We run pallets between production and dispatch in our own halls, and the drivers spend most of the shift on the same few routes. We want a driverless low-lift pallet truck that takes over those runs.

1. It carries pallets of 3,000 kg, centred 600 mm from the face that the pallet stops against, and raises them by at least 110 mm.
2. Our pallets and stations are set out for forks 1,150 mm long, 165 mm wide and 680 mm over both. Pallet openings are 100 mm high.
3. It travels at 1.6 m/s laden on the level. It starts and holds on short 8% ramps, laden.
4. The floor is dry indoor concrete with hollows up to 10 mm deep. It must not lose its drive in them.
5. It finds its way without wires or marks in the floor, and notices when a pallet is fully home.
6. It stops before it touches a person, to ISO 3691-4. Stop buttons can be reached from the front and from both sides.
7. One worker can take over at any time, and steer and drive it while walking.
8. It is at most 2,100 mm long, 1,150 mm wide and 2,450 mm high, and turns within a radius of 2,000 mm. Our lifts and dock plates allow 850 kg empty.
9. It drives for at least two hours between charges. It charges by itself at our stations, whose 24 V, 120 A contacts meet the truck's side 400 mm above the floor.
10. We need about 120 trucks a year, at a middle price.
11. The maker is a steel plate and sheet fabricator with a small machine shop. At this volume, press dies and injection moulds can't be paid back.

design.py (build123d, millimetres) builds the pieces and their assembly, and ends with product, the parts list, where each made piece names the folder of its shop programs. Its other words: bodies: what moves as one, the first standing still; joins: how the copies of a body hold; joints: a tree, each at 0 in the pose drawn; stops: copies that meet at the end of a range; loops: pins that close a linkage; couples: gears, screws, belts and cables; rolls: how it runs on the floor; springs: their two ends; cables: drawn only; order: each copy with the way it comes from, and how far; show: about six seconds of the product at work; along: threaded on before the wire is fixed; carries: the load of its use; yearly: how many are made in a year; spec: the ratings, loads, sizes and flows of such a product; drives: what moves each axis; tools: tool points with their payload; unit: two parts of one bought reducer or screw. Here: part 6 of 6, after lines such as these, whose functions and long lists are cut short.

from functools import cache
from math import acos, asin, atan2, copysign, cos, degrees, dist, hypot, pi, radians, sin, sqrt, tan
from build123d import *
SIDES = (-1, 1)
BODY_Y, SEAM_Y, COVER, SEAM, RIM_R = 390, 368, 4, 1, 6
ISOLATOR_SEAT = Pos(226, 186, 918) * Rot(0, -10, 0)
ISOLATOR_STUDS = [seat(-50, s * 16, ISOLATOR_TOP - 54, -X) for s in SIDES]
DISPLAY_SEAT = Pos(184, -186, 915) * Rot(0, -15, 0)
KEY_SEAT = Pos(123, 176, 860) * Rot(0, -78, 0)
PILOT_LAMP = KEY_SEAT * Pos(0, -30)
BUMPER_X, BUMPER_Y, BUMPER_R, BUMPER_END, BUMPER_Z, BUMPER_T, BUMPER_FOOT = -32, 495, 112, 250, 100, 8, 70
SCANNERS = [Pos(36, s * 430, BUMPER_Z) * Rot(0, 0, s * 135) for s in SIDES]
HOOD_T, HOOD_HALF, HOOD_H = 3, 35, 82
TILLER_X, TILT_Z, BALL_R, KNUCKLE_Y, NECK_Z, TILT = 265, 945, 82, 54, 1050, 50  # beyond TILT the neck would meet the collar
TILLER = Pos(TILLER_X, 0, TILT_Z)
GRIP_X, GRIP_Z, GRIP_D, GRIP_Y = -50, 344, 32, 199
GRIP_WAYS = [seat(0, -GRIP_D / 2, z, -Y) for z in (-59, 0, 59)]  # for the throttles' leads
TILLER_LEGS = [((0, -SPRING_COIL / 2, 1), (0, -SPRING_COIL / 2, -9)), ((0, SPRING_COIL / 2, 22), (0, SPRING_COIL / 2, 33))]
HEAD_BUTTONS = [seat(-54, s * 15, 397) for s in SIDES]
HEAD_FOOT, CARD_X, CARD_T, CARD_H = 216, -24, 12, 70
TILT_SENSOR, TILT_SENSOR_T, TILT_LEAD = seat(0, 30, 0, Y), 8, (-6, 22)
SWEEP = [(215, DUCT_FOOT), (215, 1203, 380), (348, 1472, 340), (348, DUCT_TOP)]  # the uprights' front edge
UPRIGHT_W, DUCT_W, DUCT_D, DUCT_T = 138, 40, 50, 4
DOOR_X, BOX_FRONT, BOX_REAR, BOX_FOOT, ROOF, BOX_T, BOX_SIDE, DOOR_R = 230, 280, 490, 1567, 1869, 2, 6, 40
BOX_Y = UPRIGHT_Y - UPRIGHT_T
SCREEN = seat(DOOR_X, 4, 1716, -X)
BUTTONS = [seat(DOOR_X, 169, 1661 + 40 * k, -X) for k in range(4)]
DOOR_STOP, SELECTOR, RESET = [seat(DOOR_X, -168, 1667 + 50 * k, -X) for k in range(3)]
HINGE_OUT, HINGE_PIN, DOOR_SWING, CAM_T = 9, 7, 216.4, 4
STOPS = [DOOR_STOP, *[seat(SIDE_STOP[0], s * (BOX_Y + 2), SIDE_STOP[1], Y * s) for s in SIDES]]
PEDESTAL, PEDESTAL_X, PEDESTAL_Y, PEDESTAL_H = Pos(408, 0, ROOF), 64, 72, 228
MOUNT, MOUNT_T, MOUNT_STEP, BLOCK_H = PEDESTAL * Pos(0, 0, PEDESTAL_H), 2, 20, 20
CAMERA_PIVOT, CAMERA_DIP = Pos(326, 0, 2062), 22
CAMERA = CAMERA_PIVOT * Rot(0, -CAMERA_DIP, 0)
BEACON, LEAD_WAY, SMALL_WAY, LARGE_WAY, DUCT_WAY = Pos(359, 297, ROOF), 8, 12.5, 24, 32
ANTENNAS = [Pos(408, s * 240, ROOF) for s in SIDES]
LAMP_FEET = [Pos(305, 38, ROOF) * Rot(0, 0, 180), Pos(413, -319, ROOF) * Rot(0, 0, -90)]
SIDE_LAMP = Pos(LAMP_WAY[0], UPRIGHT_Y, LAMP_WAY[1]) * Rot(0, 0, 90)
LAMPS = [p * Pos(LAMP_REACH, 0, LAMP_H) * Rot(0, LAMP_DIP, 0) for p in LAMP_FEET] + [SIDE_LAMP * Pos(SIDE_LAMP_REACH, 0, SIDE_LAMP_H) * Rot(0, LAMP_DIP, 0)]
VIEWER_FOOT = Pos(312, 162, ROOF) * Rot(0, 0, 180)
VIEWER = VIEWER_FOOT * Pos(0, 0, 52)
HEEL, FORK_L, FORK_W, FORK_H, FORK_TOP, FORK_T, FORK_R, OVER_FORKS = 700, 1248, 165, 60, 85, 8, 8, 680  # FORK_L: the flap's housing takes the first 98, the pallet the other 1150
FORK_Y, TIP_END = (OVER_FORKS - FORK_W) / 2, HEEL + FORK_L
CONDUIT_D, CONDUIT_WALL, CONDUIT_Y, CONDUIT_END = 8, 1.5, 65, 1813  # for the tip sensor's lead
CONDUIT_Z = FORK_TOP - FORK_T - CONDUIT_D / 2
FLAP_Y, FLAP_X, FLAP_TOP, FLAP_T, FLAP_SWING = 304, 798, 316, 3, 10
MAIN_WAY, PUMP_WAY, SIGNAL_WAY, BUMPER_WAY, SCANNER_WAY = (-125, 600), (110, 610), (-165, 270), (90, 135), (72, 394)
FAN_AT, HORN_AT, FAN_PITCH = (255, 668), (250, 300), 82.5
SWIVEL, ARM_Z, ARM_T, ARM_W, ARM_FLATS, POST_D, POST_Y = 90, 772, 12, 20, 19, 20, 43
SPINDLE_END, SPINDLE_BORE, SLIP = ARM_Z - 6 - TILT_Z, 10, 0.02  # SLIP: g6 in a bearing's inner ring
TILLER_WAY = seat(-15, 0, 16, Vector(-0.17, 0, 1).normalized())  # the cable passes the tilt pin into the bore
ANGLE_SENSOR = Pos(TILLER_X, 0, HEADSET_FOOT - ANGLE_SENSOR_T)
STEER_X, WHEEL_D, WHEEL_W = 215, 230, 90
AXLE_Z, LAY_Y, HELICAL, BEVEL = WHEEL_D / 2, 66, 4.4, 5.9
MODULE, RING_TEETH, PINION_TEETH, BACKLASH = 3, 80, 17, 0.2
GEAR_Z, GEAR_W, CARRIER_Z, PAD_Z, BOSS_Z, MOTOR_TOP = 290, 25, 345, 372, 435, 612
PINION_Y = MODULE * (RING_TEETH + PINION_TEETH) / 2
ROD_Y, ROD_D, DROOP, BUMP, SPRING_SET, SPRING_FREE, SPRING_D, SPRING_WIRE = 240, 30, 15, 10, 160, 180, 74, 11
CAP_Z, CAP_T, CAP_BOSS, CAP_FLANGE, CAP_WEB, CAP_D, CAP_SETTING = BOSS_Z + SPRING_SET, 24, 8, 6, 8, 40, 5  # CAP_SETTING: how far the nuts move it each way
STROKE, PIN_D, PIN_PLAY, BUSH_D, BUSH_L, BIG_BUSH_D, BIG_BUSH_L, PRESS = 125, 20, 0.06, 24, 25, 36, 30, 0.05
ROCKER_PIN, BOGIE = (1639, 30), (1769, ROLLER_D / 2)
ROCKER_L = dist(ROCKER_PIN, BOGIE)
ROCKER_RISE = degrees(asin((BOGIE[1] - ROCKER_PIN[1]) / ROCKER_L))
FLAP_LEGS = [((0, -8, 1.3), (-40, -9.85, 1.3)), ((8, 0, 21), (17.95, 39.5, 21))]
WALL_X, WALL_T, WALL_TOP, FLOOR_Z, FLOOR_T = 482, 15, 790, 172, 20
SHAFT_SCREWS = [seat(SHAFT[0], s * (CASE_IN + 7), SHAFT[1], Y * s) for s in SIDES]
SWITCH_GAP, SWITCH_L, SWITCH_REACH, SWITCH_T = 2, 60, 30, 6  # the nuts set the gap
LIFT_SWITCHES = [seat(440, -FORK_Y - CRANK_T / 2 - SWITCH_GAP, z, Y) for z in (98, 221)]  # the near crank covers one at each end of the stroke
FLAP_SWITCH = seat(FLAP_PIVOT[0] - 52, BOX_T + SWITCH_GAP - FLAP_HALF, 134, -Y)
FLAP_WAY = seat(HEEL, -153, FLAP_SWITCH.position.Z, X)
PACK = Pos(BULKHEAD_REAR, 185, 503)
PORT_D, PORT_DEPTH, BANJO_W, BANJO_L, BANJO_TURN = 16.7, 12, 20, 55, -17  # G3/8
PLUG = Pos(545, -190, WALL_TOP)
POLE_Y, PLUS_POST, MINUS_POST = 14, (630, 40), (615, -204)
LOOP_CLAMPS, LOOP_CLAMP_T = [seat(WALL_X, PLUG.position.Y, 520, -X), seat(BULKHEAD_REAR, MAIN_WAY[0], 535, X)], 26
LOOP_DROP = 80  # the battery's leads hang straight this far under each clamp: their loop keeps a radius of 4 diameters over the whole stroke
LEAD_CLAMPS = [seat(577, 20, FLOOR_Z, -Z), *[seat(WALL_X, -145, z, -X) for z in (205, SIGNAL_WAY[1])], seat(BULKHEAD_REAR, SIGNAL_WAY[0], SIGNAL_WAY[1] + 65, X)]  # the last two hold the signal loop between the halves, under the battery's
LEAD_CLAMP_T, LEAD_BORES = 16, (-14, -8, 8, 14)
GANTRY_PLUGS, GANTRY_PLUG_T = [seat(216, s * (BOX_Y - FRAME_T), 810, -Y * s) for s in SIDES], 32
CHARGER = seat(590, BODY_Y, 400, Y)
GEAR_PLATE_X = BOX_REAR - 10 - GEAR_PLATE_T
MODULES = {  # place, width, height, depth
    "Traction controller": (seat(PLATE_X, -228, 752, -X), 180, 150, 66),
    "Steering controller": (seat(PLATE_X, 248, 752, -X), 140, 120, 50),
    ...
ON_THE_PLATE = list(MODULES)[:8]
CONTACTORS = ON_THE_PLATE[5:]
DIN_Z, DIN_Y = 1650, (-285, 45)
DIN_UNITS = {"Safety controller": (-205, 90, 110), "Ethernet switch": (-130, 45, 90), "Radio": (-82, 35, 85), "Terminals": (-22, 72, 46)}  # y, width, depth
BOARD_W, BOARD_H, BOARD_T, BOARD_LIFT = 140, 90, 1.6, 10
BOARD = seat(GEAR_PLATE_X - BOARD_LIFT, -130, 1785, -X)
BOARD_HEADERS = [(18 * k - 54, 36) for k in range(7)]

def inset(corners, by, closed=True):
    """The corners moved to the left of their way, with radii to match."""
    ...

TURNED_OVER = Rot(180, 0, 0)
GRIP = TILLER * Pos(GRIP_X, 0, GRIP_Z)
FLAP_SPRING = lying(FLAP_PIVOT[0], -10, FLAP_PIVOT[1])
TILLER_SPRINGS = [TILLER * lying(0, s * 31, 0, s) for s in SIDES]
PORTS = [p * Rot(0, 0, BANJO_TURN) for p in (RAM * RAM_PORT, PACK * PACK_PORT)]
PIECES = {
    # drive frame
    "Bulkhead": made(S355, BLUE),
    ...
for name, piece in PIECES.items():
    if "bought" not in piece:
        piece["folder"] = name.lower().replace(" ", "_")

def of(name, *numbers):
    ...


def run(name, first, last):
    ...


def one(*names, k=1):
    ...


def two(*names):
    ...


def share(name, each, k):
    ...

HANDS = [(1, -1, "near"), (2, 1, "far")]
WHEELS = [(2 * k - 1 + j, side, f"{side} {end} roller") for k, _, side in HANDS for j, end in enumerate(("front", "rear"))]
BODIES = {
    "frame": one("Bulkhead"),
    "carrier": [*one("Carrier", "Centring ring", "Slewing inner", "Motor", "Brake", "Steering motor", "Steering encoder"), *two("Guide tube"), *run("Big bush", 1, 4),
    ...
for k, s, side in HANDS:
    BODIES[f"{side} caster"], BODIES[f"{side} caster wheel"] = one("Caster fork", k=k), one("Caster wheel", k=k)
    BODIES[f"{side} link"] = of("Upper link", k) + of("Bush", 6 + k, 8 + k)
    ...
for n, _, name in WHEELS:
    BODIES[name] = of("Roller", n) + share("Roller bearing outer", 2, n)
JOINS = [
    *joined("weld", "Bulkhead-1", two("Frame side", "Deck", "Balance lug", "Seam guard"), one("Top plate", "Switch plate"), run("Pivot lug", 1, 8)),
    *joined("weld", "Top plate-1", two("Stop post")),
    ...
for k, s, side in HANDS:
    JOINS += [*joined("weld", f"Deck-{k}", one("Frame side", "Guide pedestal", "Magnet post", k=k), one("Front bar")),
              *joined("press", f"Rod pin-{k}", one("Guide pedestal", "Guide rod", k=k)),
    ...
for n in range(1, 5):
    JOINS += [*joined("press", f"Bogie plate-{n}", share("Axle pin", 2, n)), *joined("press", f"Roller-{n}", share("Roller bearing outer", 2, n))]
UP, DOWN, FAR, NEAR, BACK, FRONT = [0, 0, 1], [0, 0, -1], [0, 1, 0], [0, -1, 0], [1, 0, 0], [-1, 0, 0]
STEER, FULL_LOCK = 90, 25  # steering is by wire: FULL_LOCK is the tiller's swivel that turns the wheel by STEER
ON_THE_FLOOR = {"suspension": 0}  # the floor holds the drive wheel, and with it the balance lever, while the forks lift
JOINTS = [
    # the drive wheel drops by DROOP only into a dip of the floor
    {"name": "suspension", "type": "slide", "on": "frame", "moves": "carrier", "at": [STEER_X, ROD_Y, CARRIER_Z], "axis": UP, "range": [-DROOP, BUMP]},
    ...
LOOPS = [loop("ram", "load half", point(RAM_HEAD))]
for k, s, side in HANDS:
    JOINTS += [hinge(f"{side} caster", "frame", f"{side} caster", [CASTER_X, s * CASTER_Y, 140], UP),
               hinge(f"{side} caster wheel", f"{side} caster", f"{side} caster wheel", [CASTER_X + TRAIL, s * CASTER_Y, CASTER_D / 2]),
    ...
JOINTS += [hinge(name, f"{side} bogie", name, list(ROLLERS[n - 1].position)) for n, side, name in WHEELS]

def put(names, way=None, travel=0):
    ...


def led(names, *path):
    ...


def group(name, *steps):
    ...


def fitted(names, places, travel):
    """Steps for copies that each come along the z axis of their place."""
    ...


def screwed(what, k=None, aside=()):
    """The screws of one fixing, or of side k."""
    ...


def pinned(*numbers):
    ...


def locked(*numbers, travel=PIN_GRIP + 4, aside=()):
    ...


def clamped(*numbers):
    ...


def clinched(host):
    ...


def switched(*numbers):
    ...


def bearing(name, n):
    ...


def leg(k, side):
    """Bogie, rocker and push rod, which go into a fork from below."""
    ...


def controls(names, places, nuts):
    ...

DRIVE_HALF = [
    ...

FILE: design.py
    led(["@drive unit"], (-15, 0, 0), (0, 0, 163), (-400, 0, 0)), put(two("Guide rod"), UP, 700), put(two("Rod pin"), FRONT, 55), put(two("Spring"), UP, 430),
    put(two("Spring cap"), UP, 280), put(two("Nut M20"), UP, 260), put(two("Locknut M20"), UP, 240), led(two("Rod stay"), (0, 0, 55), (-200, 0, 0)), *screwed("rod stays"),
    group("balance lever", put(one("Balance tube")), put(of("Balance ear", 1), NEAR, 100), put(of("Balance ear", 2), FAR, 100), put(of("Balance arm", 1), NEAR, 30), put(of("Balance arm", 2), FAR, 30),
          put(of("Big bush", 9), NEAR, 35), put(of("Big bush", 10), FAR, 35)),
    put(["@balance lever"], BACK, 200), put(one("Balance shaft"), NEAR, 255), put(one("Balance pin"), UP, 60),
    *[led([*of("Balance link", k), *share("Link ball", 2, k)], (0, s * 70, 0), (0, 0, 20), (0, s * 200, 0)) for k, s, _ in HANDS], *screwed("balance links"),
    group("cylinder", put(one("Cylinder", "Ram")), put(one("Banjo"), NEAR, 10), put(one("Banjo bolt"), NEAR, 32)), led(["@cylinder"], (0, 0, 5), (120, 0, 0)), *locked(5),
    led(one("Traction controller"), (-65, 0, 0), (0, 150, 0), (-250, 0, 0)), led(one("Steering controller"), (-65, 0, 0), (0, -140, 0), (-250, 0, 0)),
    put([*one(*ON_THE_PLATE[2:5]), *CONTACTORS], FRONT, 280), *screwed("controllers"), put(one("Fan"), NEAR, 40), *screwed("fan"), put(one("Horn"), FAR, 40),
    put(two("Gantry plug"), FRONT, 120), *screwed("gantry plugs"),
    group("isolator", put(one("Isolator bracket")), *fitted(one("Isolator"), [ISOLATOR_SEAT * TURNED_OVER], 20), *screwed("isolator")), put(["@isolator"], UP, 60), *screwed("isolator bracket"),
    group("headset", put(one("Headset")), put(bearing("Headset", 1), DOWN, 15), put(bearing("Headset", 2), UP, 15)),
    put(["@headset"], UP, 75), *screwed("headset"),
]
LOAD_HALF = [
    *[step for k, _, side in HANDS for step in (
        group(f"{side} fork", put(of("Fork", k)), put(of("Conduit", k), DOWN, 60), put(of("Fork tip", k), BACK, 350), put(share("Fork rib", 2, k), DOWN, 60), put(share("Skid", 2, k), DOWN, 20)),
        group(f"{side} link", put(of("Upper link", k)), put(of("Bush", 6 + k, 8 + k), FAR, 28)), *leg(k, side))],
    group("lever", put(one("Lever tube")), put(of("Crank", 1), NEAR, 30), put(of("Crank", 2), FAR, 30), put(of("Lever hub", 1), NEAR, 50), put(of("Lever hub", 2), FAR, 50),
          put(of("Big bush", 5, 7), NEAR, 35), put(of("Big bush", 6, 8), FAR, 35), put(of("Bush", 1, 3), NEAR, 28), put(of("Bush", 2, 4), FAR, 28)),
    group("flap", put(one("Flap")), put(one("Flap spring"), FRONT, 90), put(two("Flap rod"), FAR, 610), put(one("Flap housing"), UP, 240), *screwed("flap rods")),
    group("load half", put(one("Battery box")), put(one("Bay floor"), FRONT, 360), put(one("Cross plate"), FRONT, 290), put(run("Heel web", 1, 4), DOWN, 160),
          put([*run("Shaft boss", 1, 6), *two("Link stub")], FRONT, 270), put(one("Bay wall"), FRONT, 160), put(one("Switch bracket"), BACK, 20),
          put(two("Head lug"), FRONT, 140), put(two("Ledge"), UP, 20), put(one("Apron"), FRONT, 30), put(["@near fork"], DOWN, 70), put(["@far fork"], DOWN, 70),
          put(two("Tip sensor"), DOWN, 80), *screwed("tip sensors"), put(["@lever"], DOWN, 200), put(one("Lever shaft"), FAR, 780),
          *fitted(two("Shaft cap"), SHAFT_SCREWS, 12), *screwed("shaft caps"), put(["@near leg"], DOWN, 110), put(["@far leg"], DOWN, 110),
          put(of("Rocker pin", 1), NEAR, 170), put(of("Rocker pin", 2), FAR, 170), put(two("Cross pin"), UP, 75), *pinned(1, 2),
          *[led([f"@{side} link"], (0, -s * 31, 0), (-230, 0, 0)) for _, s, side in HANDS], put(of("Circlip 20", 5), FAR, 8), put(of("Circlip 20", 6), NEAR, 8),
          put(of("Grommet", 5), BACK, 8), *switched(3), put(["@flap"], UP, 600), *screwed("flap housing"),
          put(of("Duct grommet", 3), NEAR, 8), put(one("Charging contacts"), FAR, 20), *screwed("charging contacts"), put(one("Loop clamp"), FRONT, 20), *screwed("loop clamps", 1), *clamped(1, 2, 3)),
    put(["@load half"], BACK, 200), *locked(1, 2, travel=85, aside=[(0, 0, -200)]), *locked(3, 4), *locked(6),
    put(one("Battery"), UP, 700), put(two("Battery clamp"), UP, 100), *screwed("clamps to battery"), *screwed("clamps to box"), put(one("Battery plug", "Fuse"), UP, 100), *screwed("plug"), *screwed("fuse"),
]
GANTRY = [
    *[step for k, s, side in HANDS for step in (
        group(f"{side} upright", put(one(f"{side.title()} upright")), put(of("Duct", k), (0, -s, 0), 20), *screwed("ducts", k)), put([f"@{side} upright"], UP, 200))],
    *screwed("uprights"),
    group("gear plate", put(one("Gear plate")), put(one("DIN rail", "Computer", "Slope sensor"), FRONT, 20), *screwed("DIN rail"), *screwed("computer"), *screwed("slope sensor"), put(one(*DIN_UNITS), NEAR, 350),
          put(run("Board spacer", 1, 4), FRONT, 10), put(one("Interface board"), FRONT, 20), *screwed("board")),
    group("door", put(one("Door")), put(of("Door cap", 1), DOWN, 10), put(of("Door cap", 2), UP, 10), put(two("Hinge socket"), FAR, 10), put(one("Screen", "Screen glass"), FRONT, 40), *screwed("screen"),
          *controls([*run("Button", 1, 4), *one("Reset button", "Selector", "Stop button")], [*BUTTONS, RESET, SELECTOR, DOOR_STOP], range(1, 8)),
          put(one("Latch", "Latch handle"), FRONT, 60), put(of("Panel nut", 8), BACK, 60), put(one("Latch cam"), BACK, 10), *screwed("latch cam")),
    group("camera bracket", put(one("Camera bracket")), *clinched("Camera bracket")),
    group("middle", put(one("Mount middle")), *clinched("Mount middle"), put(of("Large grommet", 2), DOWN, 20)),
    group("lidar", put(one("Mount top")), put(of("Large grommet", 3), DOWN, 20), put(one("Lidar block"), UP, 10), put(one("Lidar", "Lidar dome"), UP, 10), *screwed("lidar")),
    group("camera", put(one("Camera hood")), put(one("Depth camera"), (CAMERA * Pos(0, 0, -1)).position - CAMERA.position, 30), *screwed("camera")),
    group("mast", put(one("Pedestal")), *clinched("Pedestal"), put(one("Pedestal back"), BACK, 10), put(of("Pedestal side", 1), NEAR, 10), put(of("Pedestal side", 2), FAR, 10), put(one("Mount base"), UP, 10), *screwed("mount"),
          put(["@middle"], UP, 20), *screwed("roll"), put(["@lidar"], UP, 25), *screwed("pitch"), put(["@camera bracket"], FRONT, 20), *screwed("camera bracket"),
          put(["@camera"], FRONT, 50), *screwed("camera hood"), put(of("Grommet", 4), BACK, 8), put(of("Large grommet", 1), DOWN, 240)),
    group("box", put(one("Box shell")), put(one("Latch side"), NEAR, 10), put(one("Hinge side"), FAR, 10), put(one("Keeper"), FRONT, 10), put(two("Hinge pin"), FAR, 10),
          *clinched("Box shell"), put(run("Standoff", 1, 5), BACK, 15), put(["@gear plate"], FRONT, 220), *screwed("gear plate"), put(two("Duct grommet"), UP, 8),
          put(two("Antenna"), UP, 20), put(two("Antenna nut"), DOWN, 14), put(one("Beacon", "Beacon lens"), UP, 20), *screwed("beacon"),
          put([*two("Lamp bracket"), *one("Viewer bracket")], UP, 20), *screwed("roof brackets"), put(run("Grommet", 1, 3), DOWN, 8)),
    put(["@box"], FRONT, 250), *screwed("box"), put(one("Side lamp bracket"), FAR, 20), *screwed("side lamp bracket"), put(one("Lead sleeve"), FAR, 22),
    put(of("Stop ring", 1), NEAR, 20), put(of("Stop ring", 2), FAR, 20), *controls(of("Stop button", 2, 3), STOPS[1:], (9, 10)), led(["@door"], (0, 0, 24), (-80, 0, 0)),
    *[put(one("Lamp", "Lamp lens", k=n), UP, 70) for n in (1, 2, 3)], put(one("Viewer"), UP, 70), *screwed("lamps"), *screwed("viewer"), put(["@mast"], UP, 20), *screwed("pedestal"),
]

COVERS = [
    put(two("Cowl spacer"), UP, 12),
    group("cowl", put(one("Cowl")), *controls(one("Key switch"), [KEY_SEAT], [11]), *fitted(one("Pilot lamp"), [PILOT_LAMP], 28), *fitted(one("Lamp nut"), [PILOT_LAMP * TURNED_OVER], 24),
          *fitted(one("Display"), [DISPLAY_SEAT], 30), *screwed("display")),
    put(["@cowl"], FRONT, 300), *screwed("cowl", aside=[(0, 0, 20), (200, 0, 0)]), *fitted(one("Isolator knob"), [ISOLATOR_SEAT], 60),
    put(one("Tiller cover"), UP, 130), *screwed("tiller cover", aside=[(0, 0, 110), (-250, 0, 0)]),
    group("grip", put(one("Grip")), put(run("Lead bush", 1, 3), UP, 6)),
    group("head", put(one("Tiller head")), put(one("Tiller card"), DOWN, 80), *screwed("tiller card"),
          put(one("Near throttle", "Far throttle"), UP, 90), put(["@grip"], FAR, 410), put(one("Belly switch"), FRONT, 20), put(two("Head button"), UP, 18)),
    group("tiller", put(one("Knuckle")), put(one("Tiller buffer"), FRONT, 130), put(one("Spindle"), DOWN, 110), put(one("Tilt pin"), NEAR, 135), put(one("Tilt sensor", "Tilt sensor hub"), FAR, 45), *screwed("tilt sensor"),
          put(one("Near tiller spring"), NEAR, 45), put(one("Far tiller spring"), FAR, 45),
          put(of("Dome", 1), NEAR, 15), put(of("Dome", 2), FAR, 15), *screwed("domes"), put(one("Yoke"), UP, 45), *screwed("neck"), put(["@head"], UP, 170), *screwed("head")),
    put(["@tiller"], UP, 200), put(one("Circlip 25"), DOWN, 36), put(one("Ring magnet"), DOWN, 30), led(one("Angle sensor"), (0, 0, -50), (-300, 0, 0)),
    *screwed("angle sensor", aside=[(0, 0, -30), (-300, 0, 0)]), put(one("Stop arm"), DOWN, 20), put(of("Circlip 25", 2), DOWN, 8),
    put(one("Skirt"), FRONT, 100), *screwed("skirt"),
    *[group(f"{side} scanner", put(of("Scanner hood", k)), put(of("Scanner", k), Plane(SCANNERS[k - 1]).x_dir, 70), put(of("Scanner guard", k), Plane(SCANNERS[k - 1]).x_dir, 70),
            *screwed("scanners", k), *screwed("scanner guards", k)) for k, _, side in HANDS],
    group("bumper", put(one("Bumper plate")), put(one("Bumper rim"), DOWN, 20), put(run("Bumper post", 1, 6), UP, 20), put(one("Safety edge"), UP, 40),
          put(of("Large grommet", 4, 5), UP, 8), put(["@near scanner"], UP, 20), put(["@far scanner"], UP, 20), *screwed("scanner hoods")),
    put(["@bumper"], DOWN, 200), *screwed("bumper"),
    put(two("Magnet"), FRONT, 20), group("front panel", put(one("Front panel")), put(two("Striker"), BACK, 10)), put(["@front panel"], FRONT, 100), *screwed("front panel"),
    *[put(one("Long spacer", "Short spacer", k=k), (0, s, 0), 12) for k, s, _ in HANDS], put(one("Near cheek"), NEAR, 140), put(one("Far cheek"), FAR, 140), *screwed("cheeks"),
    led(run("Lid spacer", 1, 4), (0, 0, 110), (250, 0, 0)), put(one("Lid"), UP, 150), *screwed("lid", aside=[(0, 0, 120), (250, 0, 0)]), put(one("Near rail", "Far rail"), UP, 60), *screwed("lid rails"),
]


# ---------------------------------------------------------------- cables
def cable(d, finish, *way, bend=None):
    """Runs through the corners on each named body, bent round them, and hangs free from one body to the next."""
    runs, through = [], []
    for item in ("frame", *way):
        runs.append((item, [])) if isinstance(item, str) else runs[-1][1].append(Vector(item))
    for body, corners in (r for r in runs if r[1]):
        ways = [(b - a).normalized() for a, b in zip(corners, corners[1:])]
        marks = [(corners[0], ways[0])]
        for corner, a, b in zip(corners[1:], ways, ways[1:]):
            back = (bend or 3.3 * d) * tan(radians(a.get_angle(b)) / 2)
            marks += [(corner - a * back, a), (corner + b * back, b)]
        through += [[body, [round(v, 1) for v in p], [round(v, 3) for v in w]] for p, w in [*marks, (corners[-1], ways[-1])]]
    return {"d": d, "finish": finish, "through": through}


def at(place, *offset):
    return tuple((place * Pos(*offset)).position)


def pole(name, k, poles):
    """Where a cable leaves the stud of a module, and a point in front of it."""
    place, w, h, depth = MODULES[name]
    return [at(place, (w - 10) * ((k + 0.5) / poles - 0.5), h / 2 - 28, depth + out) for out in (0, 44)]


def strap(a, b):
    """A short link that lies straight across two studs."""
    return [a[0], b[0]]


def socket(name, u, out=24):
    place, _, h, depth = MODULES[name]
    return [at(place, u, 25 - h / 2, depth + step) for step in (0, out)]


def port(name, k, ports, v, out=30):
    y, width, depth = DIN_UNITS[name]
    return [(GEAR_PLATE_X - depth + step, y + width * ((k + 0.5) / ports - 0.5), DIN_Z + 14 * v) for step in (8, -out)]


def header(k, out=40):
    return [at(BOARD, *BOARD_HEADERS[k], BOARD_T + step) for step in (0, out)]


def to_the_plug(s, u, v, out=30):
    """Where a lead of the drive half ends on a gantry plug, and a point in front of it."""
    return [at(GANTRY_PLUGS[s > 0], u, s * v, GANTRY_PLUG_T + step) for step in (out, 0)]


def up_the_duct(s, u, v):
    """From a gantry plug, through the cowl and a duct, into the control box."""
    y = s * (BOX_Y - DUCT_D / 2 + v)
    middle = [(c[0] + u, y, c[1]) for c in inset(SWEEP[::-1], DUCT_W / 2, closed=False)[::-1]]
    (x0, _, _), (_, _, knee), (x1, _, neck), _ = middle
    return [(x0, y - s * 12, 835), (x0, y - s * 12, 870), (x0, y, 915), (x0, y, knee - 45), (x0 + 21, y, knee + 43), (x1 - 18, y, neck - 37), (x1, y, neck + 38), (x1, y, 1605)]


def down_the_fork(s):
    """From a tip sensor through its conduit, and up to the underside of the bay's floor."""
    x, _, z = at(LEAD_CLAMPS[0], LEAD_BORES[2], 0, LEAD_CLAMP_T / 2)
    way = [(1895, 11, 62), (1895, 30, 62), (CONDUIT_END + 14, CONDUIT_Y, CONDUIT_Z), (x, CONDUIT_Y, CONDUIT_Z), (x, CONDUIT_Y, z)]
    return [(u, s * (FORK_Y - v), w) for u, v, w in way] + [(x, -110, z)] * (s > 0)


def round_the_hinge(start, drop):
    """From the back of something on the door, along the door, and in a loop to the box."""
    x, y, z = start
    return ["door", start, (x + 22, y, z), (x + 8, 318, z), (x + 8, 318, z + drop / 2), "frame", (BOX_FRONT + 25, 318, z + drop), (BOX_FRONT + 50, 318, z + drop)]


def across_the_lift(u):
    """Under the bay's floor, up its wall through two clamps, in a loop to the clamp on the bulkhead."""
    (_, _, under), _, (x, y, z), (frame_x, frame_y, frame_z) = [at(p, u, 0, LEAD_CLAMP_T / 2) for p in LEAD_CLAMPS]
    return [(540, y, under), (x, y, under), (x, y, z + 25), "frame", (frame_x, frame_y, frame_z + 25), (frame_x, frame_y, SIGNAL_WAY[1]), (318, frame_y, SIGNAL_WAY[1]), (318, frame_y, 620), (190, frame_y, 680)]


def battery_lead(v):
    """From the battery plug through both clamps, between which it hangs in a loop, and through the bulkhead."""
    (x, y, z), (frame_x, frame_y, frame_z) = [at(p, 0, 0, LOOP_CLAMP_T / 2) for p in LOOP_CLAMPS]
    return ["load half", (505, y + v, 803), (455, y + v, 803), (455, y + v, 660), (x, y + v, 580), (x, y + v, z - LOOP_DROP),
            "frame", (frame_x, frame_y + v, frame_z - LOOP_DROP), (frame_x, frame_y + v, MAIN_WAY[1]), (295, frame_y + v, MAIN_WAY[1])]


def from_the_scanner(s, v):
    way = SCANNERS[s > 0].inverse() * Pos(SCANNER_WAY[0], s * SCANNER_WAY[1])
    start = [at(SCANNERS[s > 0], x, -s * v, z) for x, z in ((HOOD_T - HOOD_HALF, 22), (way.position.X, 22), (way.position.X, -22))]
    return [*start, (BUMPER_WAY[0] - 10 + v, s * 300, 78), *[(BUMPER_WAY[0] + 2, s * BUMPER_WAY[1] + v, z) for z in (78, 560)], (150, s * 170, 795), *to_the_plug(s, 3 * v - 16, 0)]


LIVE, RETURN, PHASE, SIGNAL, DATA = "red rubber", "black rubber", "orange rubber", "grey rubber", "green rubber"
TRACTION, STEERING, SAFETY, (FIRST, SECOND, PUMP) = "Traction controller", "Steering controller", "Safety controller", CONTACTORS
STUDS, KEY_LEADS = [at(ISOLATOR_SEAT * p) for p in ISOLATOR_STUDS], [at(KEY_SEAT, 0, 0, -32), at(KEY_SEAT, 0, 0, -58)]
CARD_TOP, CARD_MIDDLE = HEAD_FOOT + 2 + CARD_H, CARD_X + CARD_T / 2
CABLES = [
    # battery, fuse, plug, isolator, contactors
    cable(12, LIVE, "load half", *strap([(*PLUS_POST, WALL_TOP + 24)], pole("Fuse", 1, 2))),
    cable(12, LIVE, "load half", pole("Fuse", 0, 2)[0], (630, PLUG.position.Y + POLE_Y, 808), at(PLUG, 40, POLE_Y, 13)),
    cable(12, RETURN, "load half", (MINUS_POST[0] - 12, MINUS_POST[1], 803), at(PLUG, 40, -POLE_Y, 13)),
    cable(12, LIVE, *battery_lead(POLE_Y), (180, -150, 675), (172, -150, 755), (172, STUDS[0][1], 755), STUDS[0]),
    cable(12, RETURN, *battery_lead(-POLE_Y), (214, -194, 630), *pole(TRACTION, 3, 5)[::-1]),
    cable(12, LIVE, STUDS[1], (194, STUDS[1][1], 795), (194, *pole(FIRST, 1, 2)[0][1:]), pole(FIRST, 1, 2)[0]),
    cable(12, LIVE, *pole(FIRST, 0, 2), *pole(SECOND, 1, 2)[::-1]),
    cable(12, LIVE, *strap(pole(SECOND, 0, 2), pole(TRACTION, 4, 5))),
    cable(12, LIVE, *pole(SECOND, 0, 2), *pole(PUMP, 1, 2)[::-1]),
    *[cable(10, finish, "load half", (CHARGER.position.X + u, BODY_Y, 400), (CHARGER.position.X + u, 330, 400), (x, 330, 804), (x, 247, 804)) for finish, u, x in ((LIVE, -5, 570), (RETURN, 5, 610))],
    cable(4, SIGNAL, *socket(PUMP, 0), (215, -150, 802), *socket(TRACTION, 34)[::-1]),
    # the key line, from ahead of the contactors
    cable(6, LIVE, *pole(FIRST, 1, 2), (225, *pole("Key fuse", 0, 2)[0][1:]), pole("Key fuse", 0, 2)[0]),
    cable(5, LIVE, *pole("Key fuse", 1, 2), (185, 120, 815), (168, 140, 840), *KEY_LEADS[::-1]),
    *[cable(4, LIVE, *KEY_LEADS, (178, 130, 810), *way, *socket(name, u)[::-1]) for name, u, way in (("Converter", 0, []), (STEERING, -22, []), (TRACTION, 30, [(185, -170, 810)]))],
    cable(4, SIGNAL, at(PILOT_LAMP, 0, 0, -24), at(PILOT_LAMP, 0, 0, -44), (178, 136, 810), *socket("Converter", 6)[::-1]),
    # the safety controller's own lines to contactors, brake (plus and return), safe-torque-off inputs and speed disc
    *[cable(4, SIGNAL, *to_the_plug(-1, u, 12)[::-1], (210, -150, 822), *socket(name, 0, 30)[::-1]) for name, u in ((FIRST, 0), (SECOND, 6))],
    cable(5, SIGNAL, *to_the_plug(-1, -4, -12)[::-1], (185, -130, 750), "carrier", (172, -68, 700), (172, -68, 640), (181, -51, 640)),
    cable(4, SIGNAL, *to_the_plug(-1, 2, -12)[::-1], (215, -135, 745), "carrier", (238, -80, 680), (238, -80, 606)),
    cable(5, SIGNAL, *to_the_plug(-1, 8, 0, 20)[::-1], (215, -228, 802), socket(TRACTION, 0)[0]),
    cable(5, SIGNAL, *to_the_plug(-1, -6, 12)[::-1], (200, 120, 806), (215, 240, 787), *socket(STEERING, -8)[:1]),
    # traction motor and pump
    *[cable(10, PHASE, *pole(TRACTION, k, 5), (STEER_X - 14 * k, pole(TRACTION, k, 5)[0][1] + 30, 686), "carrier", (STEER_X + 22 - 22 * k, -150, 632), (STEER_X + 22 - 22 * k, -138, 590), (STEER_X + 22 - 22 * k, -100, 590))
      for k in range(3)],
    cable(6, SIGNAL, *socket(TRACTION, 20), (220, -130, 750), "carrier", (228, -80, 680), (228, -80, 606)),
    *[cable(12, finish, *start, (205, start[0][1] + 50, 672), (230, PUMP_WAY[0] + v - 10, 680), (275, PUMP_WAY[0] + v, PUMP_WAY[1]), (414, PUMP_WAY[0] + v, PUMP_WAY[1]), (414, PUMP_WAY[0] + v, 820),
            at(PACK, 64, 24 * s, 295), at(PACK, 64, 24 * s, 249)) for finish, start, v, s in ((LIVE, pole(PUMP, 0, 2), 7, -1), (RETURN, pole(TRACTION, 3, 5), -7, 1))],
    cable(5, SIGNAL, *socket(TRACTION, 12), (225, -130, 695), (225, 80, 695), (285, PUMP_WAY[0], PUMP_WAY[1] + 12), (450, PUMP_WAY[0], PUMP_WAY[1] + 12), (450, PUMP_WAY[0], 810), (440, 275, 810), at(PACK, 90, 90, 18)),
    # the hose, DN8 for 350 bar, is drawn as a cable
    cable(14, RETURN, *[at(PORTS[1], 0, -down, BANJO_W / 2) for down in (BANJO_L, 145)], at(PORTS[1], 0, -145, BANJO_W / 2 + 71), "barrel", *[at(PORTS[0], 0, -down, BANJO_W / 2) for down in (66, BANJO_L)], bend=70),
    # steering and converter
    cable(8, LIVE, *pole(PUMP, 1, 2), (210, *pole("Steering fuse", 0, 2)[0][1:]), pole("Steering fuse", 0, 2)[0], bend=24),
    cable(8, LIVE, *pole("Steering fuse", 1, 2), *pole(STEERING, 0, 5)[::-1]),
    cable(8, RETURN, *pole(STEERING, 1, 5), (185, 120, 700), (185, -194, 705), *pole(TRACTION, 3, 5)[:1]),
    cable(8, PHASE, *pole(STEERING, 3, 5), (150, 150, 670), "carrier", (140, PINION_Y, 610), (140, PINION_Y, 562), (175, PINION_Y, 562)),
    cable(5, DATA, *socket(STEERING, -15), (130, 120, 700), (120, -PINION_Y, 600), "carrier", (150, -PINION_Y, 480), (150, -PINION_Y, 420), (186, -PINION_Y, 420)),
    cable(5, DATA, *socket(STEERING, 0), (215, 100, 815), (215, -170, 815), *socket(TRACTION, 4)[::-1]),
    cable(6, LIVE, *pole("Key fuse", 1, 2), (240, *socket("Converter", -13)[0][1:]), socket("Converter", -13)[0]),
    cable(6, RETURN, *pole(STEERING, 1, 5), (230, *socket("Converter", -6)[0][1:]), socket("Converter", -6)[0]),
    # switches of the lift, the flap and the fork tips; the battery's data line
    *[cable(4, SIGNAL, at(p, 0, 0, -SWITCH_L), at(p, 0, 0, -SWITCH_L - 25), (400, -357, SIGNAL_WAY[1] + v), (400, SIGNAL_WAY[0] - 8, SIGNAL_WAY[1] + v), (310, SIGNAL_WAY[0] - 8, SIGNAL_WAY[1] + v), (310, -176, 620),
            (196, -176, 680), (196, -220, 802), *socket(TRACTION, u)[:1]) for p, u, v in zip(LIFT_SWITCHES, (-4, -10), (-9, 9))],
    *[cable(4, SIGNAL, "load half", *down_the_fork(s), *across_the_lift(bore), *socket(TRACTION, u, 50)[::-1]) for s, bore, u in ((-1, LEAD_BORES[0], -16), (1, LEAD_BORES[2], -22))],
    cable(4, SIGNAL, "load half", at(FLAP_SWITCH, 0, 0, -SWITCH_L), at(FLAP_WAY, 0, 0, FLAP_SWITCH.position.X - HEEL), at(FLAP_WAY, 0, 0, -130), *across_the_lift(LEAD_BORES[1]), *socket(TRACTION, -28, 50)[::-1]),
    cable(5, DATA, "load half", at(PLUG, -40, 0, 13), (436, PLUG.position.Y, 803), (436, PLUG.position.Y, 500), "frame", (392, MAIN_WAY[0], 520), (392, MAIN_WAY[0], 614), (300, MAIN_WAY[0], 614), (205, -140, 690),
          *socket(TRACTION, 32, 40)[::-1]),
    # fan, horn, display and tiller; the tiller's lead is threaded before its plug is crimped on
    cable(4, SIGNAL, (FAN_AT[0] - 46, -355, FAN_AT[1] - 30), (195, -355, FAN_AT[1] - 30), (195, -355, 550), (195, -300, 550), (148, -300, 565), (148, -290, 690), *socket(TRACTION, -32, 40)[::-1]),
    cable(4, SIGNAL, (HORN_AT[0], 352, HORN_AT[1] + 19), (HORN_AT[0], 352, 400), (HORN_AT[0] + 20, 305, 400), (282, 305, 645), (235, 260, 682), *socket(STEERING, 20)[::-1]),
    cable(4, DATA, at(DISPLAY_SEAT), at(DISPLAY_SEAT, 0, 0, -100), *socket(TRACTION, 24)[::-1]),
    cable(4, DATA, "tiller", at(TILLER, CARD_MIDDLE, 0, HEAD_FOOT + 2), at(TILLER, CARD_MIDDLE, 0, 208), at(TILLER, -3, 0, 185), at(TILLER, -8, 0, 44),
          "tiller post", at(TILLER * TILLER_WAY), at(TILLER * TILLER_WAY, 0, 0, -89.5), at(TILLER, 0, 0, -125), at(TILLER, 0, 0, SPINDLE_END - 6), "frame", (TILLER_X - 22, -18, 730), (190, -110, 735), *socket(TRACTION, 16, 40)[::-1]),
    cable(2, SIGNAL, "tiller", *[at(TILLER, *p) for p in ((-77, 0, 370), (CARD_MIDDLE - 2, 0, 370), (CARD_MIDDLE, 0, CARD_TOP))]),
    cable(2, SIGNAL, "tiller", *[at(TILLER, TILT_LEAD[0], y, z) for y, z in ((TILT_SENSOR.position.Y + 1, TILT_LEAD[1]), (7, TILT_LEAD[1]), (7, 188))], at(TILLER, CARD_MIDDLE, 7, 209), at(TILLER, CARD_MIDDLE, 7, HEAD_FOOT + 2)),
    *[cable(2, SIGNAL, "tiller", at(TILLER * p, 0, 0, -14), at(TILLER * p, 0, 0, -27), at(TILLER, CARD_MIDDLE - 2, p.position.Y, 370), at(TILLER, CARD_MIDDLE, p.position.Y, CARD_TOP)) for p in HEAD_BUTTONS],
    *[cable(2, SIGNAL, "tiller", *[at(GRIP, 0, s * y, z) for y, z in ((GRIP_WAYS[2].position.Z, GRIP_D / 2), (GRIP_WAYS[2].position.Z, 0), (1.5, 0), (1.5, 26))],
            at(TILLER, CARD_MIDDLE - 2, s * 6, 370), at(TILLER, CARD_MIDDLE, s * 6, CARD_TOP)) for s in SIDES],
    # both channels of the tiller's angle sensor go to the safety controller
    cable(4, SIGNAL, *[at(ANGLE_SENSOR, x, 6, z) for x, z in ((36, 2.5), (50, 2.5), (50, -38))], (230, -25, 752), (190, -140, 770), *to_the_plug(-1, -16, -12)),
    # to the gantry plugs; each scanner has one lead for supply and OSSD outputs, and one for Ethernet
    cable(7, RETURN, *socket("Converter", 13, 40), (236, 250, 800), *to_the_plug(1, 20, -10)),
    cable(5, DATA, *socket(STEERING, 8, 48), *to_the_plug(1, 8, 8, 20)),
    *[cable(5, finish, *from_the_scanner(s, v)) for s in SIDES for finish, v in ((SIGNAL, -3), (DATA, 3))],
    cable(4, SIGNAL, (BUMPER_END, -BUMPER_Y - 12, 82), (BUMPER_END + 18, -BUMPER_Y - 12, 82), (BUMPER_END + 18, -420, 82), (90, -370, 72), (BUMPER_WAY[0] - 5, -BUMPER_WAY[1], 72), (BUMPER_WAY[0] - 5, -BUMPER_WAY[1], 560),
          (145, -160, 795), *to_the_plug(-1, -24, -12)),
    # up the gantry
    cable(7, RETURN, *up_the_duct(1, 0, 5), (380, 120, 1600), *port("Terminals", 5, 6, -1, 45)[::-1]),
    cable(5, DATA, *up_the_duct(1, 6, -3), (345, 262, 1640), (345, *socket("Computer", 72)[0][1:]), socket("Computer", 72)[0]),
    cable(9, SIGNAL, *up_the_duct(-1, 0, 5), (318, -290, 1608), *port(SAFETY, 0, 6, -1, 48)[::-1]),
    cable(4, SIGNAL, *up_the_duct(-1, 6, -3), (345, -250, 1600), *port(SAFETY, 1, 6, -1)[::-1]),
    *[cable(5, SIGNAL, *up_the_duct(s, -6, -3), (325, s * 240, 1596), *port(SAFETY, 2 + (s > 0), 6, -1, 40)[::-1]) for s in SIDES],
    *[cable(5, DATA, *up_the_duct(s, 0, -6.5), (320, s * 200, 1600), *port("Ethernet switch", 1 + s, 3, -1, 60)[::-1]) for s in SIDES],
    # in the control box and on its roof
    cable(6, RETURN, *port("Terminals", 5, 6, 1, 45), (380, 120, 1785), *socket("Computer", -65)[:1]),
    *[cable(4, RETURN, *port("Terminals", k, 6, -1, 90), *port(name, n, ports, -1, GEAR_PLATE_X - DIN_UNITS[name][2] - 341)[::-1])
      for k, name, n, ports in ((0, "Radio", 0, 1), (1, "Ethernet switch", 1, 3), (2, SAFETY, 5, 6))],
    cable(4, RETURN, *port("Terminals", 0, 6, 1), (410, -70, 1720), *header(6)[::-1]),
    cable(5, DATA, *port("Ethernet switch", 2, 3, 1), (350, 135, 1785), *socket("Computer", -50)[:1]),
    cable(5, DATA, *port("Ethernet switch", 0, 3, 1, 45), (342, -82, 1700), *port("Radio", 0, 1, 1)[::-1]),
    cable(5, DATA, *port("Ethernet switch", 1, 3, 1, 50), *port(SAFETY, 4, 6, 1)[::-1]),
    cable(4, DATA, *socket("Slope sensor", 0), *port(SAFETY, 3, 6, 1)[::-1]),
    cable(4, SIGNAL, *port(SAFETY, 5, 6, 1), (345, -120, 1720), *header(5, 60)[::-1]),
    cable(4, SIGNAL, *round_the_hinge(at(DOOR_STOP, 0, 0, -32), -60), (325, -150, 1700), *port(SAFETY, 0, 6, 1, 25)[::-1]),
    cable(4, SIGNAL, at(STOPS[1], 0, 0, -32), at(STOPS[1], 0, 0, -58), (325, -230, 1700), *port(SAFETY, 1, 6, 1, 25)[::-1]),
    cable(4, SIGNAL, at(STOPS[2], 0, 0, -32), at(STOPS[2], 0, 0, -58), (310, 200, 1619), *port(SAFETY, 2, 6, 1, 57)[::-1]),
    *[cable(3, SIGNAL, *round_the_hinge(at(p, 0, 0, -32), -60), (320, -120, 1636), *port(SAFETY, 4, 6, -1)[::-1]) for p in (RESET, SELECTOR)],
    *[cable(3, SIGNAL, *round_the_hinge(at(p, 0, 0, -32), 60), *socket("Computer", 40 + 8 * k, 50)[::-1]) for k, p in enumerate(BUTTONS)],
    cable(6, DATA, *round_the_hinge(at(SCREEN, 80, 20, -34), 90), *socket("Computer", 20, 50)[::-1]),
    cable(6, DATA, at(MOUNT, 0, 0, 2 * MOUNT_STEP + MOUNT_T + BLOCK_H), at(PEDESTAL, 0, 0, -40), *socket("Computer", -30, 30)[::-1]),
    cable(5, DATA, at(CAMERA, -44, 0, 8), at(CAMERA, -10, 0, 4), at(CAMERA_PIVOT, 10, 0, 0), at(CAMERA_PIVOT, 64, 0, 0), at(PEDESTAL, -18, 0, -30), *socket("Computer", -15, 40)[::-1]),
    cable(4, DATA, at(VIEWER, 0, 0, -26), at(VIEWER_FOOT, 0, 0, -30), *socket("Computer", 0, 50)[::-1]),
    *[cable(4, SIGNAL, at(lamp, -20, 0, -21), at(foot, 0, 0, 12), at(foot, 0, 0, -30), *header(k, 70)[::-1]) for k, (lamp, foot) in enumerate(zip(LAMPS, LAMP_FEET))],
    cable(4, SIGNAL, at(LAMPS[2], -20, 0, -21), at(SIDE_LAMP, 20, 0, 0), at(SIDE_LAMP, -45, 0, 0), (400, 0, 1844), *header(2, 70)[::-1]),
    cable(4, SIGNAL, at(BEACON), at(BEACON, 0, 0, -35), (370, 0, 1834), *header(3, 80)[::-1]),
    *[cable(3, RETURN, at(p, 0, 0, -12), at(p, 0, 0, -45), (404, s * 20 - 82, 1824), (430, s * 8 - 82, 1730), (430, s * 8 - 82, DIN_Z + 48)) for s, p in zip(SIDES, ANTENNAS)],
]


def lifted(height):
    """One step of the lift."""
    swing = ROCKER_RISE + degrees(asin((height + ROCKER_PIN[1] - BOGIE[1]) / ROCKER_L))
    return {"move": {**ON_THE_FLOOR, "lift": height, "near bogie": -swing, "far bogie": -swing}, "seconds": 0.15, "steady": True}


PAYLOAD, TOP_SPEED = 3000, 1600
LOAD_AT = [FLAP_X + 600, 0, FORK_TOP]  # the pallet stands against the flap's housing
product = {
    "name": "Autonomous pallet truck",
    "yearly": 120,
    "pieces": PIECES,
    "bodies": BODIES,
    "joins": JOINS,
    "joints": JOINTS,
    "loops": LOOPS,
    "couples": [
        {"follows": "layshaft", "drive": "traction", "ratio": BEVEL, "between": one("Gearbox layshaft", "Gearbox output"), "unit": True},
        # the rotor also makes one turn for each turn of the steering
        {"follows": "rotor", "drive": "layshaft", "ratio": -HELICAL, "between": one("Gearbox input", "Gearbox layshaft"), "unit": True},
        *[{"follows": name, "drive": "steer", "ratio": -RING_TEETH / PINION_TEETH, "between": [f"Pinion-{k}", "Ring gear-1"]} for k, name in ((1, "encoder pinion"), (2, "servo pinion"))]],

    "stops": [
        {"joint": "suspension", "at": -DROOP, "between": one("Guide tube", "Guide pedestal")},
        {"joint": "suspension", "at": BUMP, "between": one("Guide tube", "Spring cap")},
        *[{"joint": "lift", "at": at, "between": one("Ram", "Cylinder")} for at in (0, STROKE)],
        *[{"joint": "flap", "at": at, "between": ["Flap-1", "Flap rod-2"]} for at in (0, FLAP_SWING)],
        *[{"joint": "tiller tilt", "at": at, "between": one(name, "Spindle")} for at, name in ((0, "Tiller buffer"), (TILT, "Knuckle"))],
        *[{"joint": "tiller swivel", "at": -s * SWIVEL, "between": ["Stop arm-1", f"Stop post-{k}"]} for k, s, _ in HANDS],
        *[{"joint": "latch", "at": at, "between": one("Latch handle", "Latch")} for at in (0, 90)],
        {"joint": "door", "at": DOOR_SWING, "between": one("Door", "Far upright")}],
    "springs": [  # the flap's is fitted 95 degrees from free, the tiller's two 20 degrees
        *[{"copy": f"Spring-{k}", "from": ["carrier", [STEER_X, s * ROD_Y, BOSS_Z]], "to": ["frame", [STEER_X, s * ROD_Y, CAP_Z]]} for k, s, _ in HANDS],
        {"copy": "Flap spring-1", "from": ["load half", list(at(FLAP_SPRING, *FLAP_LEGS[0][1]))], "to": ["flap", list(at(FLAP_SPRING, *FLAP_LEGS[1][1]))]},
        *[{"copy": f"{side.title()} tiller spring-1", "from": ["tiller", list(at(p, *TILLER_LEGS[0][1]))], "to": ["tiller post", list(at(p, *TILLER_LEGS[1][1]))]} for p, (_, _, side) in zip(TILLER_SPRINGS, HANDS)]],
    "drives": [
        {"joint": "traction", "by": one("Motor", "Rotor"), "rated": 170, "peak": 520, "speed": round(degrees(TOP_SPEED / AXLE_Z)), "brake": True, "with": "steer"},
        {"joint": "steer", "by": one("Steering motor", "Steering shaft"), "rated": 250, "peak": 500, "speed": 60},
        {"joint": "lift", "by": one("Cylinder", "Ram"), "rated": 38000, "peak": 42700, "speed": 40, "brake": True}],  # its brake is the power pack's check valve
    "tools": [{"on": "Fork-1", "at": LOAD_AT, "payload_kg": PAYLOAD}],
    "carries": [{"on": two("Fork"), "newtons": round(9.81 * PAYLOAD)}],
    "rolls": {"along": BACK, "driven_by": "traction",
              "wheels": [["traction", "Tyre-1"], *[[f"{side} caster wheel", f"Caster wheel-{k}"] for k, _, side in HANDS], *[[name, f"Roller-{n}"] for n, _, name in WHEELS]]},
    # Power rail, 24 V, 130 A rated, 35 mm2: battery, slow 175 A fuse on the battery, plug, clamped loop between the halves, isolator, contactors 1 and 2 in series. Behind them:
    #   the traction controller (350 A for seconds), with motor phases, speed disc, lowering valve, coil of contactor 3, fan, display, and the lift, flap and fork-tip switches;
    #   contactor 3 and the pump motor (110 A); the 40 A fuse and the steering controller, with servo, encoder and horn.
    #   All returns meet on the traction controller's minus stud. Each thin cable holds both leads of its unit.
    # Key line, 24 V, 15 A fuse, from ahead of the contactors: feeds the converter, and over the key its enable input, the pilot lamp and the logic and precharge of both controllers.
    # Electronics rail, 24 V, 10 A: converter, far gantry plug and duct, fused terminals; from there the computer (screen, lidar, cameras, buttons), the safety controller (corner scanners,
    #   coils of contactors 1 and 2, brake, tiller's angle sensor, slope sensor), the Ethernet switch, the radio (antennas) and the interface board (three lamps, beacon).
    #   Each of these returns to the converter's own 0 V. The brake (1.25 A) has both leads on a two-pole output of the safety controller; the traction controller asks for it over CAN.
    # Data: one CAN bus joins the computer (far duct), both controllers, steering encoder, battery, display and tiller card. The card has both throttles, which must agree, the belly switch,
    #   the head's buttons and the tilt sensor. Ethernet joins computer, safety controller, radio and the scanners' range data.
    # Stop chain: the safety controller reads three stop buttons, the safety edge, both scanners' OSSD outputs, reset and selector; and through the near duct the speed disc, the mirror contacts,
    #   both channels of the tiller's angle sensor, and the safe CAN messages of encoder and tiller card. Its own outputs drop contactors 1 and 2, open both poles of the brake and set safe torque off on both controllers.
    #   On a ramp, which the slope sensor reports in safe CAN messages over a lead of its own, it allows 1 m/s and keeps the scanners' field at 1.5 m, as the laden truck needs 1.3 m to stop there.
    #   It switches the scanners' fields by speed and steering angle: 1.5 m at 1.6 m/s, where the laden truck stops in 1.3 m. Forks first it allows 0.3 m/s,
    #   and 0.1 m/s over the last 200 mm to a pallet, so that the truck stops in 15 of the flap's 25 mm of overtravel.
    #   Under the tiller it allows travel between 10 and 45 degrees of tilt, and brakes above and below. The wheel is at full lock at 25 degrees of swivel (FULL_LOCK); beyond 28 it brakes,
    #   so with the drive on the handle stays over 25 mm from the gantry. It also brakes if the sensor's channels differ by 2 degrees, or the wheel's encoder doesn't follow them.
    "cables": CABLES,
    "order": DRIVE_HALF + LOAD_HALF + GANTRY + COVERS,
    "show": [
        {"move": {"traction": 400}, "seconds": 1.5},
        *[lifted(STROKE * k / 8) for k in range(1, 9)],
        {"move": {"traction": 0}, "seconds": 1.5},
        {"move": {"steer": STEER, "tiller tilt": 45, "tiller swivel": FULL_LOCK}, "seconds": 1},
        {"move": {"steer": 0, "tiller tilt": 0, "tiller swivel": 0}, "seconds": 1},
        *[lifted(STROKE * k / 8) for k in range(7, -1, -1)]],
    "spec": {"grams": 777000, "volts": 24, "watts": 2500},
}
